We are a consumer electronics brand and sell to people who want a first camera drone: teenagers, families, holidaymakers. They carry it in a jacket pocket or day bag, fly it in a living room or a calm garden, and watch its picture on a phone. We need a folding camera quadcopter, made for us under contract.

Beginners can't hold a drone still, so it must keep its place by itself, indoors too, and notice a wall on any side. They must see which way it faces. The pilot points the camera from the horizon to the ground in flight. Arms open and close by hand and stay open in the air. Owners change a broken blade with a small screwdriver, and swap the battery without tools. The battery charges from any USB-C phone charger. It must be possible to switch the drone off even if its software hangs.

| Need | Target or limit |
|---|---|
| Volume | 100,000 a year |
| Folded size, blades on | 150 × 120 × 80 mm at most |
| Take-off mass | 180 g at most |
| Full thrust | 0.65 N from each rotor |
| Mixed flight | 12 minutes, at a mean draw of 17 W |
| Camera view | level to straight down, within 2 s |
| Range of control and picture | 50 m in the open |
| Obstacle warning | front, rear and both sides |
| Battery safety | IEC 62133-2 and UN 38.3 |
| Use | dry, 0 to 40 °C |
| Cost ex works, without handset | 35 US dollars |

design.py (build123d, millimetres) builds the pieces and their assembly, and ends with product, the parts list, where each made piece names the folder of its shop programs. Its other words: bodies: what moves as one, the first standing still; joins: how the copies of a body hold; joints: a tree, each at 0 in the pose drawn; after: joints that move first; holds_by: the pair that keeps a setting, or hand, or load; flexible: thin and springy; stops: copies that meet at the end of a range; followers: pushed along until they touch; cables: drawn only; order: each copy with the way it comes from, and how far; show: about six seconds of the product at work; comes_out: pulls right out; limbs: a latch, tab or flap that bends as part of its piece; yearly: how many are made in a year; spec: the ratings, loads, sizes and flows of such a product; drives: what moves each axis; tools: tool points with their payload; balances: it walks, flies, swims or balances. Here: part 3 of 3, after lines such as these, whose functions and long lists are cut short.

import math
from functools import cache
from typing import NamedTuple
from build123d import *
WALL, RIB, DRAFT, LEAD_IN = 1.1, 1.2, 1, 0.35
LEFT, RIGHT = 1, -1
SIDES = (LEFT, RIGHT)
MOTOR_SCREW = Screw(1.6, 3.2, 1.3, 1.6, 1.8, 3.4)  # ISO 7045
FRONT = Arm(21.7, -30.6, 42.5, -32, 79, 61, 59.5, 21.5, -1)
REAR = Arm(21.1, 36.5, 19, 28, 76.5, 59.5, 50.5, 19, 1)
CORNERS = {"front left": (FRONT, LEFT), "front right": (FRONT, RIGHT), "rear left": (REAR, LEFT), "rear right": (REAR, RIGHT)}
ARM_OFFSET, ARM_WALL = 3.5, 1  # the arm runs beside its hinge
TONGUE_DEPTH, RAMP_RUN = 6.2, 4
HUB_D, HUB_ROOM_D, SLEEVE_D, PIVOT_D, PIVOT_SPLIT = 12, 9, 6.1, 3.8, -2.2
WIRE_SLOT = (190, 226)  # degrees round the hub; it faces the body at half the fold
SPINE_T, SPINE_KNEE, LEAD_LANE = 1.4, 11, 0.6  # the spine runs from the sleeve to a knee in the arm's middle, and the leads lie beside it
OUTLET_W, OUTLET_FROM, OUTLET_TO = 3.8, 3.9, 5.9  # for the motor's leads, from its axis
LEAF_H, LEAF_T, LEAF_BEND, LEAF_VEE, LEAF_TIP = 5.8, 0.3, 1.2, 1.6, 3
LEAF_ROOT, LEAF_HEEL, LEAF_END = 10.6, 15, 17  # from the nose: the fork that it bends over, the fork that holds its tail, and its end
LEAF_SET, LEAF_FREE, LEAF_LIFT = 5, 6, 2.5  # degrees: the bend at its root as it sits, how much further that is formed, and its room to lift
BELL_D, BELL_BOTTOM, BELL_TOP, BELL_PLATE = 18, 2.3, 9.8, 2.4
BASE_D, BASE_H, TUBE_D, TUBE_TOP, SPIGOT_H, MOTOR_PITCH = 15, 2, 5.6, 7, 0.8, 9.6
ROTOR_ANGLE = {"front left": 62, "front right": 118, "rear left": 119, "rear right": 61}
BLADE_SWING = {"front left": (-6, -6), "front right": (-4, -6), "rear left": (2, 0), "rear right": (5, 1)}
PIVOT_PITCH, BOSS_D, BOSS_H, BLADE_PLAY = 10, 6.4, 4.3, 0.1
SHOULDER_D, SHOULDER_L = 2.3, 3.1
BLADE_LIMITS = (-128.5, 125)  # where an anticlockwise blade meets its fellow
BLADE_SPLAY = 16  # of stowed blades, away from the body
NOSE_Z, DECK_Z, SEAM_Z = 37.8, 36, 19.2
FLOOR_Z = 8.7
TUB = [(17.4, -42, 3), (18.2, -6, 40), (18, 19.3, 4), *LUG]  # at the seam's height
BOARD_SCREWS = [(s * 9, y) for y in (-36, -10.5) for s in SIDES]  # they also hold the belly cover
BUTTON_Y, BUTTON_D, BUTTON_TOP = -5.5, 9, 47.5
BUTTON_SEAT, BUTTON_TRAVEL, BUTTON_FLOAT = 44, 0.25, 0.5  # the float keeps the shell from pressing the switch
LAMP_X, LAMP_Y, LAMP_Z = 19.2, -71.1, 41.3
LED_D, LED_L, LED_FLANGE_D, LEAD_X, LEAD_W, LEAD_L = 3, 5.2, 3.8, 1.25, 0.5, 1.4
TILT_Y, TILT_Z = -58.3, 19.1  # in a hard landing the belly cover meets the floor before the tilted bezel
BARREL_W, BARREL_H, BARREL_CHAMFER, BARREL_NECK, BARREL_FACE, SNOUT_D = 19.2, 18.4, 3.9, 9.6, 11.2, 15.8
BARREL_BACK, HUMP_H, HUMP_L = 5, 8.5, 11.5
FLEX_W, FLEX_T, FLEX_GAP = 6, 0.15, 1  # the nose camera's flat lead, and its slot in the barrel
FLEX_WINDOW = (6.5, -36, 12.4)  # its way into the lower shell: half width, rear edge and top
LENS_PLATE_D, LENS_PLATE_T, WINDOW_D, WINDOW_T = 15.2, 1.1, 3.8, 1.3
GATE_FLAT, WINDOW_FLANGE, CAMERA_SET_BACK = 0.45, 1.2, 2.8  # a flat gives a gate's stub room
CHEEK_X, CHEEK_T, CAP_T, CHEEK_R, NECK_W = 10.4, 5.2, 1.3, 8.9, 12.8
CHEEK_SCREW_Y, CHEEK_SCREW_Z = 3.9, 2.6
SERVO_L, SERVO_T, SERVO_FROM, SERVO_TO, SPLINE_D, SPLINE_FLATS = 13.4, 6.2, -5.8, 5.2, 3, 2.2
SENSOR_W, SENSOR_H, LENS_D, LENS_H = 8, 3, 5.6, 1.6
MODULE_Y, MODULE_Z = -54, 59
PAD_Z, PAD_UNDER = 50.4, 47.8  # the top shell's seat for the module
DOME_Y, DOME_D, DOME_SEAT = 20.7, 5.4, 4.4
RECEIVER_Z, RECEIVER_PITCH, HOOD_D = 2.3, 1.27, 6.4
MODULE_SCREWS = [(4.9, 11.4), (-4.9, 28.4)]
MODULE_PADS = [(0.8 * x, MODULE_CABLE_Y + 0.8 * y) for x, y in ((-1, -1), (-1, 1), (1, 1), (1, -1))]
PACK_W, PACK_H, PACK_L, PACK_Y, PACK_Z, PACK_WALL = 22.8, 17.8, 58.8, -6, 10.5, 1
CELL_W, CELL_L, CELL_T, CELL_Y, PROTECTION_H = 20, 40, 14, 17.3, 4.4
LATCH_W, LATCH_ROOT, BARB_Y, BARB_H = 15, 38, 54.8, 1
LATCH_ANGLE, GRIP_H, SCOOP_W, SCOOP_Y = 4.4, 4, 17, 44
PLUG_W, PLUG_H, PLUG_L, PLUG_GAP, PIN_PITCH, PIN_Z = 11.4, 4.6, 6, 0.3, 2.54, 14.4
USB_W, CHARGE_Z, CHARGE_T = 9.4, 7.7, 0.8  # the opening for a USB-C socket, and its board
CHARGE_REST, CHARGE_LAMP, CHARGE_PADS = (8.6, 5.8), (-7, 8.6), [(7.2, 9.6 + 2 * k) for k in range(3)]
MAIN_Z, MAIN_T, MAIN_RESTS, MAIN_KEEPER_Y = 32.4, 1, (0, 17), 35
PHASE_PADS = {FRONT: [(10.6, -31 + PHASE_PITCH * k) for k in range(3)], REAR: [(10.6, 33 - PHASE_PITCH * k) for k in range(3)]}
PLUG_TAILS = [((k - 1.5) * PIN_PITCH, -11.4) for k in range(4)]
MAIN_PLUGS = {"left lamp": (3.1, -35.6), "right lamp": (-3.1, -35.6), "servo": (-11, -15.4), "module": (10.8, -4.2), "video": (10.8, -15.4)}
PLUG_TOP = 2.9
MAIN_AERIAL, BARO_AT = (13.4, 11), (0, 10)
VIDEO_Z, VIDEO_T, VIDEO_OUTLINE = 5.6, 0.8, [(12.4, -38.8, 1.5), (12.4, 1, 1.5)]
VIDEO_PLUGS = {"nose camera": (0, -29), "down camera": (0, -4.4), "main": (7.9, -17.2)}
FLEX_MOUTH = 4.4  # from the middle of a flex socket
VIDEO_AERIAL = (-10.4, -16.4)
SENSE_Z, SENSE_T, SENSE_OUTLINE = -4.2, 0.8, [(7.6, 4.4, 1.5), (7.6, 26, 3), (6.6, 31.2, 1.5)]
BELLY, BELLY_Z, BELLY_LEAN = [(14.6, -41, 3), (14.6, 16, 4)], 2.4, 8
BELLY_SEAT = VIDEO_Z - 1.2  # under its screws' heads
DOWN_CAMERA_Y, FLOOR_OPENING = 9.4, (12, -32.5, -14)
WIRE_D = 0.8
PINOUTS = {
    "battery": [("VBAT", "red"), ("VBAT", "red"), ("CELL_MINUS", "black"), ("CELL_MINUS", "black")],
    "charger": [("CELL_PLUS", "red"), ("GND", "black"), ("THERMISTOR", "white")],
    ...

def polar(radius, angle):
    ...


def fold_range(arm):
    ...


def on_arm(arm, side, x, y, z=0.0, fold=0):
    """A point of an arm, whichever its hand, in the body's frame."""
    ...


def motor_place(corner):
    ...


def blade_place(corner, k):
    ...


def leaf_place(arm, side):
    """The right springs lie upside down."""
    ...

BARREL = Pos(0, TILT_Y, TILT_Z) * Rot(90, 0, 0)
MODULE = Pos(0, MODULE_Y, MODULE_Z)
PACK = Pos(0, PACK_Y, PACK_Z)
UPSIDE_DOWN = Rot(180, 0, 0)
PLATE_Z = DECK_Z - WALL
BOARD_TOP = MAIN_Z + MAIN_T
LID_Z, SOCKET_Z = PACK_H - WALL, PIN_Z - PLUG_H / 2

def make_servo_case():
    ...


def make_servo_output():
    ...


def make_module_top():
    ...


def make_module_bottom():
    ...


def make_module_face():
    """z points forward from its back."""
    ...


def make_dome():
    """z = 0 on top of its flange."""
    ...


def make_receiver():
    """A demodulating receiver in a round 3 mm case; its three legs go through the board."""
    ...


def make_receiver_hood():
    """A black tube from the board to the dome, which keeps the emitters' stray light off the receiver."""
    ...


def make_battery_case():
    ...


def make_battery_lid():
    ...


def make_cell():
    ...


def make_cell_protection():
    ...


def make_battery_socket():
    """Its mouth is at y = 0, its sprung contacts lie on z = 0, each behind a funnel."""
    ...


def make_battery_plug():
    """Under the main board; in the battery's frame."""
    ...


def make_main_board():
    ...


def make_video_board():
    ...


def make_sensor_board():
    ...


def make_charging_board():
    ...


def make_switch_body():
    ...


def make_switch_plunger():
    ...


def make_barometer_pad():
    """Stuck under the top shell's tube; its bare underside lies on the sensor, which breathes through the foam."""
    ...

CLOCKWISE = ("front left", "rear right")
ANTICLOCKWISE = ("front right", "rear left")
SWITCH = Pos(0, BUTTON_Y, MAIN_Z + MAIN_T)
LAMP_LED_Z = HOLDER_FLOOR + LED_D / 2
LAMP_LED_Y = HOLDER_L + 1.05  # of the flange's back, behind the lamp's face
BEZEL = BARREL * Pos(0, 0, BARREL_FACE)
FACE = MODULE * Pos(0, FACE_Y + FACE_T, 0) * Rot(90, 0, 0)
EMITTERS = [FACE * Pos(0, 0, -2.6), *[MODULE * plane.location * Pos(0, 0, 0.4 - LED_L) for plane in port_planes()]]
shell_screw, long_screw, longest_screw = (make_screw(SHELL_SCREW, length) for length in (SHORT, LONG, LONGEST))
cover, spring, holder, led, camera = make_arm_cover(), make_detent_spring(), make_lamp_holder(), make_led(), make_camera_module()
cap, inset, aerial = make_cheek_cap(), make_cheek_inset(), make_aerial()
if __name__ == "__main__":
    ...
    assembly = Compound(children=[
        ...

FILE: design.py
        BEZEL * Pos(0, 0, -CAMERA_SET_BACK) * camera,  # Nose camera-1
        BARREL * make_servo_case(),  # Servo case-1
        BARREL * make_servo_output(),  # Servo output-1

        Pos(0, DOWN_CAMERA_Y, BELLY_Z + WALL + 1) * UPSIDE_DOWN * camera,  # Down camera-1
        Pos(0, 0, VIDEO_Z) * make_video_board(),  # Video board-1
        *[Pos(*at, BELLY_SEAT) * UPSIDE_DOWN * long_screw for at in BOARD_SCREWS],  # Belly screw
        Pos(0, 0, MAIN_Z) * make_main_board(),  # Main board-1
        *[Pos(*at, MAIN_Z + MAIN_T) * shell_screw for at in BOARD_SCREWS],  # Board screw
        SWITCH * make_switch_body(),  # Switch body-1
        SWITCH * make_switch_plunger(),  # Switch plunger-1
        Pos(*BARO_AT, MAIN_Z + MAIN_T) * make_barometer_pad(),  # Barometer pad-1
        Pos(*MAIN_AERIAL, MAIN_Z + MAIN_T) * Rot(0, 0, 115) * aerial,  # Aerial-1
        Pos(*VIDEO_AERIAL, VIDEO_Z + VIDEO_T) * Rot(0, 0, -35) * aerial,  # Aerial-2
        PACK * make_battery_plug(),  # Battery plug-1
        MODULE * make_module_top(),  # Module top-1
        MODULE * make_module_bottom(),  # Module bottom-1
        FACE * make_module_face(),  # Module face-1
        *[place * led for place in EMITTERS],  # Infrared emitter
        MODULE * Pos(0, DOME_Y, DOME_SEAT) * make_dome(),  # Dome-1
        MODULE * Pos(0, DOME_Y, RECEIVER_Z) * make_receiver(),  # Infrared receiver-1
        MODULE * Pos(0, DOME_Y, SENSE_Z + SENSE_T) * make_receiver_hood(),  # Receiver hood-1
        MODULE * Pos(0, 0, SENSE_Z) * make_sensor_board(),  # Sensor board-1
        *[Pos(x, y + MODULE_Y, PAD_UNDER) * UPSIDE_DOWN * longest_screw for x, y in MODULE_SCREWS],  # Module screw
        PACK * make_battery_case(),  # Battery case-1
        PACK * make_battery_lid(),  # Battery lid-1
        PACK * Pos(0, CELL_Y, PACK_WALL) * make_cell(),  # Cell-1
        PACK * Pos(0, CELL_Y, PACK_WALL) * make_cell_protection(),  # Cell protection-1
        PACK * Pos(0, 0, PIN_Z) * make_battery_socket(),  # Battery socket-1
        PACK * Pos(0, 0, CHARGE_Z) * make_charging_board(),  # Charging board-1
    ])


# ---------------------------------------------------------------- Wiring

SCREW_THREAD = {"d": MOTOR_SCREW.d, "pitch": 0.35}


def cable(d, finish, *runs):
    """A cable through runs of (body, points)."""
    stops = [(body, Vector(*point)) for body, points in runs for point in points]
    through = []
    for k, (body, point) in enumerate(stops):
        way = sum(((b[1] - a[1]).normalized() for a, b in zip(stops[max(k - 1, 0):k + 1], stops[max(k - 1, 0) + 1:k + 2])), Vector()).normalized()
        through.append([body, [round(v, 2) for v in point], [round(v, 2) for v in way]])
    return {"d": d, "finish": finish, "through": through}


def pin_x(name, k):
    """From the middle of a 1 mm socket."""
    return k - (len(PINOUTS[name]) - 1) / 2


def colour(name, k, insulation="pvc"):
    return f"{PINOUTS[name][k][1]} {insulation}"


def into_plug(name, k):
    x, y = MAIN_PLUGS[name]
    return [(x + pin_x(name, k), y, BOARD_TOP + PLUG_TOP + rise) for rise in (2, 0)]


def phase_wire(corner, k):
    """From the windings along the arm's channel, round the hub's sleeve, up through its slot and over the spring to the board."""
    arm, side = CORNERS[corner]
    beside, ring, stacked, way_up = ARM_OFFSET + k - 1, (SLEEVE_D + HUB_ROOM_D) / 4, -2.9 - 0.82 * k, WIRE_SLOT[1] - 18 * k
    outlet = arm.length - (OUTLET_FROM + OUTLET_TO) / 2
    inside = [(outlet, beside, 0.6), (outlet, beside, -2.4), (outlet - 3, beside - 0.5, stacked - 0.5 + 0.25 * k), (arm.length - 14, LEAD_LANE, stacked), (arm.length - 34, LEAD_LANE, stacked),
              (SPINE_KNEE + 2, LEAD_LANE, stacked), (8, LEAD_LANE - 0.4, stacked), (*polar(ring + 0.4, 332), stacked), (*polar(ring, 295), stacked), (*polar(ring, 260), stacked),
              (*polar(ring, way_up + 14), stacked + 0.5), (*polar(ring, way_up), -0.6), (*polar(ring + 0.5, way_up), 1.2)]
    pad_x, pad_y = PHASE_PADS[arm][2 - k if arm is FRONT else k]
    if arm is FRONT:
        free = [(17.4, arm.y + 5 - 1.6 * k, arm.top + 2), (13.8, arm.y + 4.6 - 2.2 * k, arm.top + 1.6), (pad_x + 0.6, (pad_y + arm.y) / 2 + 2 - k, arm.top - 3), (pad_x, pad_y, BOARD_TOP + 2.5)]
    else:
        free = [(16.4, 32.4 + 1.4 * k, arm.top + 2.2), (14.3, 33 + 1.2 * k, arm.top + 4.4), (13.9, 33 + 1.2 * k, MAIN_Z - 3), (13.4, 33 + 1.2 * k, BOARD_TOP), (11.6 - 0.9 * k, 32.6 + 0.6 * k, BOARD_TOP + 2.8 + k), (pad_x - 0.4 * k, pad_y + k, BOARD_TOP + 2)]
    to_board = [(side * x, y, z) for x, y, z in [*free, (pad_x, pad_y, BOARD_TOP)]]
    return cable(WIRE_D, ("red", "black", "yellow")[k] + " silicone", (f"{corner} arm", [on_arm(arm, side, *p) for p in inside]), ("body", to_board))


def lamp_wire(side, k):
    name = "left lamp" if side == LEFT else "right lamp"
    pole = 2 * pin_x(name, k)
    x, y = side * LAMP_X + pole * LEAD_X, LAMP_Y + LAMP_LED_Y + LEAD_L
    points = [(x, y, LAMP_Z + LAMP_LED_Z), (x, y + 1, LAMP_Z + 1), (x - side * 1.5, y + 3.5, LAMP_Z + 2.4), (side * 12 + pole, -52, 43), (side * 5 + pole, -42, 42)]
    return cable(0.6, colour(name, k), ("body", points + into_plug(name, k)))


def through_cheek(lane):
    """Along the tilt axis through the right trunnion, up the cheek and back over the nose's floor."""
    x, y = -CHEEK_X - CHEEK_SCREW_Z, TILT_Y + lane
    return [(-CHEEK_X + 0.6, y, TILT_Z), (x + 0.4, y, TILT_Z + 1.6), (x, y, TILT_Z + 8), (x, y, PLATE_Z - 2), (x, y, DECK_Z + 0.4), (x + 2, y + 2, DECK_Z + 3)]


def servo_wire(k):
    back = 0.55 * pin_x("servo", k)
    return cable(0.5, colour("servo", k), ("camera", in_barrel((SERVO_FROM, 0, -2.4 - back), (SERVO_FROM - 1.8, 0, -1 - back))),
                 ("body", [*through_cheek(back), (-9 + back, -45, 40), (-8 + back, -30, 41), *into_plug("servo", k)]))


def nose_flex():
    """It runs back inside the barrel, leaves by its back wall under the servo and goes straight into the lower shell.
    A bow there gives the length that the tilt takes, and lets it be plugged in with the belly held clear."""
    (x, y), z, slot = VIDEO_PLUGS["nose camera"], VIDEO_Z + VIDEO_T + 0.8, WALL + FLEX_GAP / 2 - BARREL_H / 2
    inside = in_barrel((0, -SENSOR_W / 2, 7), (0, -6.4, 6), (0, slot, 3), (0, slot, -BARREL_BACK), (0, slot, -BARREL_BACK - 1))
    wall, top = TUB[0][1], FLEX_WINDOW[2]
    bow = [(wall, top - 1.4), (wall + 2.6, top - 0.6), (wall + 3.4, top + 3), (wall + 4.4, top + 4), (wall + 5.2, top + 2), (wall + 5.2, FLOOR_Z), (y - FLEX_MOUTH - 1.6, z), (y - FLEX_MOUTH, z)]
    return cable(FLEX_T, "orange polyimide", ("camera", inside), ("body", [(x, *point) for point in bow]))


def down_flex():
    """Straight into its socket's mouth, with a slack loop for plugging."""
    (x, y), z, start = VIDEO_PLUGS["down camera"], VIDEO_Z + VIDEO_T + 0.8, DOWN_CAMERA_Y - SENSOR_W / 2
    return cable(FLEX_T, "orange polyimide", ("body", [(x, start, z), (x, start - 0.9, z - 0.7), (x, start - 1.9, z - 2.8), (x, start - 3, z - 0.7), (x, y + FLEX_MOUTH + 1, z), (x, y + FLEX_MOUTH, z)]))


def video_wire(k):
    """From the main board's socket round the board's edge, and down through the floor."""
    shift, (x, y) = pin_x("video", k), VIDEO_PLUGS["main"]
    lane, top = MAIN_PLUGS["video"][1] - 0.7 * shift, VIDEO_Z + VIDEO_T + PLUG_TOP
    return cable(0.6, colour("video", k), ("body", [*into_plug("video", k)[::-1], (14.6, lane, BOARD_TOP + 5.2), (16.4, lane, BOARD_TOP + 1.6), (16.2, lane, 24), (x + shift + 1.5, y, 15), (x + shift, y, top)]))


def module_wire(k):
    """Its service loop lies in the tail, and lets the top shell lie beside the body while the plug goes in."""
    (x, y), shift = MODULE_PADS[k], 0.7 * pin_x("module", k)
    down = [(x, y + MODULE_Y, z) for z in (MODULE_Z + SENSE_Z, PAD_UNDER)]
    z = BOARD_TOP + 4.6
    loop = [(shift - 3, -32, 43), (shift - 9.5, -14, 41), (shift - 9.5, 6, z), (shift - 8, 20, z), (0, 27 - shift, z), (8 - shift, 20, z), (9.5 - shift, 6, z)]
    return cable(0.6, colour("module", k), ("body", [*down, *loop, *into_plug("module", k)]))


def power_wire(k):
    """22 AWG from the cell's protection to one contact of the socket."""
    x = PLUG_TAILS[k][0]
    return cable(1.6, colour("battery", k, "silicone"), ("battery", in_pack((1.2 * x, CELL_Y - 2.4, PIN_Z - 1), (1.1 * x, 11, PIN_Z - 0.5), (x, PLUG_L, PIN_Z))))


def charging_wire(k):
    x, y = CHARGE_PADS[k]
    return cable(0.6, colour("charger", k), ("battery", in_pack((x, CELL_Y - 2.4, PIN_Z - 1 - 0.8 * k), (x, y + 0.4, PIN_Z - 1.8 - 0.8 * k), (x, y, CHARGE_Z + CHARGE_T))))


def emitter_pads(place):
    """Where an emitter's two leads come down on the sensor board, in the body's frame."""
    spots = [(place * Pos(pole * LEAD_X, 0, -2 * LEAD_L)).position for pole in SIDES]
    return [(p.X, p.Y, MODULE_Z + SENSE_Z + SENSE_T) for p in spots]


def emitter_leads(place):
    return [cable(0.45, "tin", ("body", [(place * Pos(pole * LEAD_X, 0, -LEAD_L)).position, (place * Pos(pole * LEAD_X, 0, -2.5)).position - Vector(0, 0, 1), pad]))
            for pole, pad in zip(SIDES, emitter_pads(place))]


def in_barrel(*points):
    return [(BARREL * Pos(*p)).position for p in points]


def in_pack(*points):
    return [(PACK * Pos(*p)).position for p in points]


# ---------------------------------------------------------------- Product

def copies(name, *numbers):
    return [f"{name}-{n}" for n in numbers]


def every(name, count):
    return copies(name, *range(1, count + 1))


def moulded(name, material, finish, **more):
    return {name: {"folder": name.lower().replace(" ", "_"), "material": material, "finish": finish, **more}}


def bought(name, sold_as, material, finish, grams, **more):
    return {name: {"bought": sold_as, "material": material, "finish": finish, "grams": grams, **more}}


def tapped(at, z0, z1, male=False):
    return {"male": male, **SCREW_THREAD, "from": [*at, z0], "to": [*at, z1]}


def blade_copy(corner, k):
    name, pair = ("Clockwise blade", CLOCKWISE) if corner in CLOCKWISE else ("Anticlockwise blade", ANTICLOCKWISE)
    return f"{name}-{2 * pair.index(corner) + k + 1}"


def arm_copy(corner):
    return f"{corner.capitalize()} arm-1"


def fixed_motor(n):
    return [f"Motor base-{n}", f"Motor stator-{n}", f"Motor windings-{n}", *copies("Motor bearing", 2 * n - 1, 2 * n)]


def turning_motor(n):
    return [f"Motor bell-{n}", f"Motor magnets-{n}"]


def blade_range(corner, k):
    """A blade swings until it meets its fellow."""
    low, high = BLADE_LIMITS if corner in ANTICLOCKWISE else (-BLADE_LIMITS[1], -BLADE_LIMITS[0])
    return [low - BLADE_SWING[corner][k], high - BLADE_SWING[corner][k]]


def stowed(corner):
    """Both blades laid back over their arm, and splayed away from the body."""
    arm, side = CORNERS[corner]
    root = 270 - side * (90 - arm.angle)
    square = (root - ROTOR_ANGLE[corner]) % 180 - 90
    swing = (root - ROTOR_ANGLE[corner] - square + 180) % 360 - 180
    return {f"{corner} rotor": square - BLADE_SPLAY * arm.hand * side,
            **{f"{corner} blade {k + 1}": s * swing - BLADE_SWING[corner][k] for k, s in enumerate(SIDES)}}


def before_folding(corner):
    """The blades are stowed first, and the rear arms fold before the front ones."""
    rear = corner.replace("front", "rear")
    return stowed(corner) if corner == rear else {**stowed(rear), f"{rear} fold": fold_range(REAR), **stowed(corner)}


def step(put, way, travel):
    return {"put": [put] if isinstance(put, str) else put, "from": [round(v, 3) for v in way], "travel": travel}


UP, DOWN, FORWARD, BACK = (0, 0, 1), (0, 0, -1), (0, -1, 0), (0, 1, 0)
NUMBERED = list(enumerate(CORNERS, 1))
SHELL_GREY, ARM_GREY, BLADE_GREY, GLOSS_BLACK, SILVER = "#b9bcbe plastic", "#8f959c plastic", "#a3a9ac plastic", "#15171b plastic", "#b4b6bc paint"
MOTOR = "brushless outrunner motor 1503, 2750 KV, 3.7 V, 4 A, shaft 1.5"
SERVO = "hobby servo sub-micro 1.7 g, plastic gears, 3.7 V, 0.015 N m"
CELL = "lithium polymer pack, two pouch cells 702040 in parallel, 3.7 V, 1100 mAh, 25 C, with protection board (18.5 A cut-off, within 1.2 A) and 10 k thermistor"
TACT_SWITCH = "tact switch 6 x 6 x 13, surface mount, 3.4 N"
SPUN = 2160

product = {
    "name": "Folding camera quadcopter",
    "yearly": 100000,
    "pieces": {
        **moulded("Top shell", "ABS", SHELL_GREY),
        **moulded("Lower shell", "ABS", "#9da1a6 plastic"),
        **moulded("Belly cover", "ABS", ARM_GREY),
        **moulded("Power button", "ABS", SHELL_GREY),
        **moulded("Left lamp housing", "PA6", "white plastic"),
        **moulded("Right lamp housing", "PA6", "white plastic"),
        **moulded("Lamp holder", "PA6", "black plastic"),
        **moulded("Front left arm", "ABS", ARM_GREY),
        **moulded("Front right arm", "ABS", ARM_GREY),
        **moulded("Rear left arm", "ABS", ARM_GREY),
        **moulded("Rear right arm", "ABS", ARM_GREY),
        **moulded("Arm cover", "ABS", ARM_GREY),
        "Detent spring": {"folder": "detent_spring", "material": "stainless spring steel 301", "finish": "stainless steel", "flexible": True},
        **moulded("Clockwise blade", "PA6-GF30", BLADE_GREY),
        **moulded("Anticlockwise blade", "PA6-GF30", BLADE_GREY),
        **moulded("Left cheek", "ABS", SILVER),
        **moulded("Right cheek", "ABS", SILVER),
        **moulded("Cheek cap", "ABS", "#6d7078 plastic"),
        **moulded("Cheek inset", "ABS", GLOSS_BLACK),
        **moulded("Barrel front", "ABS", SILVER),
        **moulded("Barrel rear", "ABS", SILVER),
        **moulded("Bezel", "ABS", GLOSS_BLACK),
        **moulded("Lens plate", "ABS", "#2e3640 plastic"),
        **moulded("Window", "acrylic", "clear"),
        **moulded("Module top", "ABS", "#cdd0d1 plastic"),
        **moulded("Module bottom", "ABS", "#cdd0d1 plastic"),
        **moulded("Module face", "ABS", "#70747e plastic"),
        **moulded("Dome", "acrylic", GLOSS_BLACK),
        **moulded("Receiver hood", "ABS", "black plastic"),
        **moulded("Battery case", "ABS V0", SHELL_GREY),
        **moulded("Battery lid", "ABS V0", SHELL_GREY),
        "Main board": {"folder": "main_board", "material": "FR4", "finish": "green"},
        "Video board": {"folder": "video_board", "material": "FR4", "finish": "green"},
        "Sensor board": {"folder": "sensor_board", "material": "FR4", "finish": "green"},
        "Charging board": {"folder": "charging_board", "material": "FR4", "finish": "green"},
        "Barometer pad": {"folder": "barometer_pad", "material": "foam", "finish": "black foam"},
        **bought("Motor base", MOTOR, "aluminium", "black anodised", 1.1, threads=[tapped((0, s * MOTOR_PITCH / 2), 0, BASE_H) for s in SIDES]),
        **bought("Motor stator", MOTOR, "silicon steel", "grey steel", 1.4),
        **bought("Motor windings", MOTOR, "copper", "copper", 1.1),
        **bought("Motor bearing", MOTOR, "bearing steel", "steel", 0.08),
        **bought("Motor bell", MOTOR, "aluminium and steel", "#eceaea paint", 2.5, threads=[tapped((s * PIVOT_PITCH / 2, 0), BELL_TOP, BELL_TOP - BELL_PLATE) for s in SIDES]),
        **bought("Motor magnets", MOTOR, "neodymium", "nickel", 1.1),
        **bought("Blade screw", "propeller shoulder screw M1.6 x 2.4, shoulder 2.3 x 3.1, class 8.8, cross recess, locking patch", "steel", "nickel", 0.2, threads=[tapped((0, 0), 0, -BELL_PLATE, True)]),
        **bought("Servo case", SERVO, "plastic", "black plastic", 1.6),
        **bought("Servo output", SERVO, "acetal", "white plastic", 0.1),
        **bought("Nose camera", "camera module 8 x 8, OV2640, 8-bit parallel port, 2.8 V 0.15 W, with a 6 mm flex lead, 24 ways at 0.5", "plastic and glass", "black plastic", 0.5),
        **bought("Down camera", "optical flow camera module 8 x 8 with its own flow processor, SPI, 3.3 V 0.05 W, with flex lead, 8 ways at 0.5", "plastic and glass", "black plastic", 0.5),
        **bought("Head lamp", "white LED 3 mm, 3 V 20 mA 0.06 W, leads cut", "epoxy", "clear", 0.1),
        **bought("Infrared emitter", "infrared LED 3 mm, 940 nm, 1.3 V 100 mA in pulses, 0.01 W mean", "epoxy", "#23252e plastic", 0.1),
        **bought("Infrared receiver", "infrared receiver module 38 kHz, round 3 mm, 3 V, with daylight filter, gain control and demodulator", "epoxy", "black plastic", 0.1),
        **bought("Aerial", "wire aerial 2.4 GHz, 31 mm, insulated, one end tinned", "copper", "white plastic", 0.1),
        **bought("Switch body", TACT_SWITCH, "plastic and steel", "black plastic", 0.25),
        **bought("Switch plunger", TACT_SWITCH, "PA6", "black plastic", 0.12),
        **bought("Cell", CELL, "foil pouch, lithium polymer", "silver foil", 24),
        **bought("Cell protection", CELL, "circuit board under polyimide tape", "yellow tape", 0.8),
        **bought("Battery socket", "battery connector socket, 4 floating blade contacts, pitch 2.54, 10 A a contact", "PA6 and gilt brass", "black plastic", 0.7),
        **bought("Battery plug", "battery connector plug, 4 blades 0.6 x 2.2, pitch 2.54, 10 A a blade, for a board", "PA6 and gilt brass", "black plastic", 1.3),
        **{name: {"bought": "TAPPING 1.7x6"} for name in ("Nose screw", "Board screw")},
        "Belly screw": {"bought": "TAPPING 1.7x8"},
        "Hinge screw": {"bought": "TAPPING 1.7x9"},
        **{name: {"bought": "TAPPING 1.4x5"} for name in ("Cover screw", "Cheek screw", "Lamp screw")},
        "Barrel screw": {"bought": "TAPPING 1.4x10"},
        **{name: {"bought": "TAPPING 1.7x14"} for name in ("Module screw", "Tail screw")},
        "Motor screw": {"bought": "ISO7045 M1.6x3"},  # with a locking patch on its thread
        "Hinge ring": {"bought": "ORING 3.8x1"},  # NBR 70, greased
    },
    "bodies": {
        "body": ["Lower shell-1", "Top shell-1"],
        **{f"{c} arm": [arm_copy(c), f"Arm cover-{n}", *fixed_motor(n), *copies("Cover screw", 2 * n - 1, 2 * n), *copies("Motor screw", 2 * n - 1, 2 * n)] for n, c in NUMBERED},
        **{f"{c} rotor": [*turning_motor(n), *copies("Blade screw", 2 * n - 1, 2 * n)] for n, c in NUMBERED},
        **{f"{c} blade {k + 1}": [blade_copy(c, k)] for c in CORNERS for k in (0, 1)},
        "camera": ["Barrel front-1", "Barrel rear-1", *every("Barrel screw", 2), "Bezel-1", "Lens plate-1", "Window-1", "Nose camera-1", "Servo case-1"],
        "button": ["Power button-1", "Switch plunger-1"],
        "battery": ["Battery case-1", "Battery lid-1", "Cell-1", "Cell protection-1", "Battery socket-1", "Charging board-1"],
    },
    "joins": [
        *[[f"Head lamp-{n}", f"Lamp holder-{n}", "glue"] for n in (1, 2)],
        *[[f"{piece}-{n}", f"{name} cheek-1", "glue"] for n, name in ((1, "Left"), (2, "Right")) for piece in ("Cheek cap", "Cheek inset")],
        ["Servo case-1", "Barrel rear-1", "glue"], ["Bezel-1", "Lens plate-1", "glue"], ["Lens plate-1", "Barrel front-1", "glue"], ["Window-1", "Lens plate-1", "glue"],
        ["Nose camera-1", "Barrel front-1", "glue"], ["Down camera-1", "Belly cover-1", "glue"],
        ["Dome-1", "Module top-1", "glue"], ["Infrared emitter-1", "Module face-1", "glue"],
        *[[emitter, "Module bottom-1", "glue"] for emitter in copies("Infrared emitter", 2, 3, 4)],
        ["Aerial-1", "Main board-1", "solder"], ["Aerial-2", "Video board-1", "solder"],
        ["Infrared receiver-1", "Sensor board-1", "solder"], ["Switch body-1", "Main board-1", "solder"], ["Battery plug-1", "Main board-1", "solder"],
        ["Barometer pad-1", "Top shell-1", "glue"], ["Power button-1", "Switch plunger-1", "press"], ["Receiver hood-1", "Sensor board-1", "glue"],
        ["Cell-1", "Battery case-1", "glue"], ["Cell protection-1", "Cell-1", "solder"], ["Battery socket-1", "Battery case-1", "glue"], ["Battery lid-1", "Battery case-1", "weld"],
    ],
    "joints": [
        *[{"name": f"{c} fold", "type": "hinge", "on": "body", "moves": f"{c} arm", "at": [side * arm.x, arm.y, arm.top - TONGUE_DEPTH / 2], "axis": [0, 0, -arm.hand * side],
           "range": [0, fold_range(arm)], "after": before_folding(c), "holds_by": [f"{c} detent", arm_copy(c)]} for c, (arm, side) in CORNERS.items()],
        *[{"name": f"{c} rotor", "type": "hinge", "on": f"{c} arm", "moves": f"{c} rotor", "at": list((motor_place(c) * Pos(0, 0, TUBE_TOP / 2)).position), "axis": [0, 0, 1]} for c in CORNERS],
        *[{"name": f"{c} blade {k + 1}", "type": "hinge", "on": f"{c} rotor", "moves": f"{c} blade {k + 1}", "at": list((blade_place(c, k) * Pos(0, 0, SHOULDER_L / 2)).position),
           "axis": [0, 0, 1], "range": blade_range(c, k), "holds_by": "load"} for c in CORNERS for k in (0, 1)],
        {"name": "camera tilt", "type": "hinge", "on": "body", "moves": "camera", "at": [0, TILT_Y, TILT_Z], "axis": [1, 0, 0], "range": [0, 90]},
        {"name": "power", "type": "slide", "on": "body", "moves": "button", "at": [0, BUTTON_Y, BUTTON_SEAT], "axis": [0, 0, -1], "range": [0, BUTTON_TRAVEL], "holds_by": ["Switch plunger-1", "Switch body-1"]},
        {"name": "battery", "type": "slide", "on": "body", "moves": "battery", "at": [0, PACK_Y + PACK_L / 2, PACK_Z + PACK_H / 2], "axis": [0, 1, 0], "range": [0, PACK_L + 1],
         "comes_out": True, "after": {"latch": LATCH_ANGLE}, "holds_by": ["Battery lid-1", "Top shell-1"]},
    ],
    "limbs": [{"name": "latch", "of": "Battery lid-1", "box": [[-LATCH_W / 2 - 0.4, LATCH_ROOT, LID_Z - 0.4], [LATCH_W / 2 + 0.4, PACK_L + 1, PACK_H + 2.5]],
               "at": [0, PACK_Y + LATCH_ROOT, PACK_Z + LID_Z + 0.75], "axis": [-1, 0, 0], "range": [0, LATCH_ANGLE]},
              *[{"name": f"{c} detent", "of": f"Detent spring-{n}", "box": [[-1, -LEAF_ROOT + RIB / 2, -LEAF_H], [2, LEAF_TIP + 1, LEAF_H]],
                 "at": list((leaf_place(arm, side) * Pos(-LEAF_T / 2, -LEAF_ROOT + RIB / 2)).position), "axis": [0, 0, side], "range": [-LEAF_FREE, LEAF_LIFT]} for n, (c, (arm, side)) in enumerate(CORNERS.items(), 1)]],
    "followers": [{"joint": f"{c} detent", "between": [f"{c} detent", arm_copy(c)], "toward": -1} for c in CORNERS],
    "stops": [{"joint": f"{c} fold", "at": at, "between": [arm_copy(c), "Top shell-1" if arm is FRONT else "Lower shell-1"]} for c, (arm, _) in CORNERS.items() for at in (0, fold_range(arm))]
    + [{"joint": "battery", "at": 0, "between": ["Battery case-1", "Lower shell-1"]}],
    # 3.5 mN m an ampere: 2 A for good and 4 A at the peak, 10,200 rpm unloaded
    "drives": [
        *[{"joint": f"{c} rotor", "by": [f"Motor base-{n}", f"Motor bell-{n}"], "rated": 0.007, "peak": 0.014, "speed": 61200, "brake": False} for n, c in NUMBERED],
        {"joint": "camera tilt", "by": ["Servo output-1", "Servo case-1"], "rated": 0.008, "peak": 0.015, "speed": 60, "brake": False},
    ],
    "tools": [{"on": "Window-1", "at": [0, TILT_Y - BARREL_FACE - WINDOW_T, TILT_Z], "payload_kg": 0}],
    "balances": True,
    # Rails. VBAT: the cell, 3.7 V, through its protection and the battery plug. It feeds the four bridges and their controllers, the video board, servo, lamps and 3V0.
    #        Peak: 4 x 4 A and 0.8 A for the rest, 16.8 A. The cell gives 27 A, its protection opens at 17.3 to 19.7 A, and plug, leads and master switch bear 20 A.
    #        Hover: 1.4 A in each winding at 63% duty, so 3.5 A from the cell, and 0.5 A for the rest: 13 minutes on 80% of its 4.07 Wh.
    #        Mixed flight takes 4.6 A, which is 17 W: 12 minutes on 84% of it.
    #        3V0: a regulator on the main board for its logic and the obstacle module, 0.15 A. The video board has its own for 3.3 V (0.4 A), 2.8 V and 1.2 V.
    #        Charging: 5 V at the pack's USB-C socket, 0.3 A into the cell, only while its thermistor reads 0 to 45 C. The tunnel's end wall covers that socket.
    # Motors: a three-phase bridge each on the main board, sensorless; three 0.8 mm leads through arm and hub, soldered and glued at their pads. No brakes or encoders.
    # Servo: VBAT and a pulse from the flight controller; three wires through the right trunnion.
    # Cameras: a flat lead each to a port of its own on the video board, which four wires feed from the main board.
    # Head lamps: a transistor on the main board; two leads each. Obstacle module: four wires through its neck.
    # Stop: holding the power button for two seconds works the master switch in the cell's minus lead, which cuts drives and controllers without any firmware.
    #       The handset's stop key makes the flight controller cut all four bridges.
    #       A watchdog circuit on the main board cuts them when the flight program gives no pulse for 0.1 s, and keeps them off until the power is switched off and on.
    "cables": [
        *[phase_wire(c, k) for c in CORNERS for k in range(3)],
        *[lamp_wire(side, k) for side in SIDES for k in range(2)],
        *[wire(k) for wire in (servo_wire, charging_wire) for k in range(3)],
        nose_flex(), down_flex(),
        *[wire(k) for wire in (video_wire, module_wire, power_wire) for k in range(4)],
        *[lead for place in EMITTERS for lead in emitter_leads(place)],
    ],
    "order": [
        *[{"group": f"{c} arm", "steps": [
            {"put": [arm_copy(c)]}, step(fixed_motor(n) + turning_motor(n), UP, 15), step(copies("Motor screw", 2 * n - 1, 2 * n), DOWN, 15),
            step(f"Arm cover-{n}", DOWN, 40), step(copies("Cover screw", 2 * n - 1, 2 * n), DOWN, 12)]} for n, c in NUMBERED],
        {"group": "barrel front", "steps": [{"put": ["Barrel front-1"]}, step("Nose camera-1", BACK, 15), step("Window-1", FORWARD, 6), step("Lens plate-1", FORWARD, 6), step("Bezel-1", FORWARD, 6)]},
        {"group": "camera", "steps": [
            {"put": ["Barrel rear-1"]}, step(["Servo case-1", "Servo output-1"], FORWARD, 18), step("@barrel front", FORWARD, 12), step(every("Barrel screw", 2), BACK, 18),
            *[step(copy, (side, 0, 0), 10) for n, side, name in ((1, LEFT, "Left"), (2, RIGHT, "Right")) for copy in (f"{name} cheek-1", f"Cheek cap-{n}")],
            step(every("Cheek inset", 2), FORWARD, 6)]},
        {"group": "belly", "steps": [{"put": ["Belly cover-1"]}, step("Down camera-1", UP, 10), step("Video board-1", UP, 10), step("Aerial-2", UP, 8)]},
        {"group": "main board", "steps": [{"put": ["Main board-1"]}, step(["Switch body-1", "Switch plunger-1"], UP, 5), step("Battery plug-1", DOWN, 6), step(["Power button-1", "Aerial-1"], UP, 8)]},
        *[{"group": f"lamp {n}", "steps": [{"put": [f"Lamp holder-{n}"]}, step(f"Head lamp-{n}", UP, 8), step(f"{name} lamp housing-1", FORWARD, 18)]}
          for n, name in ((1, "Left"), (2, "Right"))],
        {"group": "face", "steps": [{"put": ["Module face-1"]}, step("Infrared emitter-1", BACK, 8)]},
        {"group": "module top", "steps": [{"put": ["Module top-1"]}, step("Dome-1", DOWN, 15)]},
        {"group": "top", "steps": [
            {"put": ["Top shell-1"]}, step("Module bottom-1", UP, 10), step("Sensor board-1", UP, 12), step("Infrared receiver-1", UP, 12), step("Receiver hood-1", UP, 12),
            *[step(put, UP, 14) for put in ("@face", copies("Infrared emitter", 2, 3, 4), "@module top")], step(every("Module screw", 2), DOWN, 45), step("Barometer pad-1", DOWN, 20),
            step(every("Hinge ring", 4), DOWN, 30)]},
        {"group": "battery", "steps": [{"put": ["Battery case-1"]}, step("Charging board-1", UP, 12), step(["Cell-1", "Cell protection-1"], UP, 20), step("Battery socket-1", UP, 10), step("Battery lid-1", UP, 10)]},
        {"put": ["Lower shell-1"]},
        step("@camera", DOWN, 40), step(every("Cheek screw", 4), UP, 12),
        step("@belly", DOWN, 22), step(every("Belly screw", 4), DOWN, 12),
        *[step(f"@{c} arm", UP, 50) for c in reversed(CORNERS)],
        step(every("Detent spring", 4), UP, 30),
        step("@main board", UP, 30), step(every("Board screw", 4), UP, 25),
        step("@lamp 1", UP, 10), step("@lamp 2", UP, 10), step(every("Lamp screw", 2), UP, 10),
        step("@top", UP, 45), step(every("Hinge screw", 4) + every("Nose screw", 4) + every("Tail screw", 2), DOWN, 45),
        step(every("Clockwise blade", 4) + every("Anticlockwise blade", 4), UP, 8), step(every("Blade screw", 8), UP, 10),
        step("@battery", BACK, PACK_L + 2),
    ],
    "show": [
        {"move": {"power": BUTTON_TRAVEL}, "seconds": 0.2},
        {"move": {"power": 0}, "light": True, "seconds": 0.2},
        {"move": {"camera tilt": 90, **{f"{c} rotor": SPUN * (-0.5 if c in CLOCKWISE else 0.5) for c in CORNERS}}, "seconds": 1.5, "steady": True},
        {"move": {"camera tilt": 0, **{f"{c} rotor": SPUN * (-1 if c in CLOCKWISE else 1) for c in CORNERS}}, "seconds": 1.5, "steady": True},
        {"move": {name: value + (SPUN * (-1 if c in CLOCKWISE else 1) if name.endswith("rotor") else 0) for c in CORNERS for name, value in stowed(c).items()}, "seconds": 0.8},
        {"move": {f"{c} fold": fold_range(REAR) for c in CORNERS if "rear" in c}, "seconds": 1},
        {"move": {f"{c} fold": fold_range(FRONT) for c in CORNERS if "front" in c}, "seconds": 1},
    ],
    "spec": {
        "grams": 147, "volts": 3.7, "watts": 17, "run_hours": 0.2,
        # Full thrust of each rotor
        "loads": [{"on": f"Motor bell-{n}", "newtons": 0.65, "way": [0, 0, 1]} for n, _ in NUMBERED],
    },
}
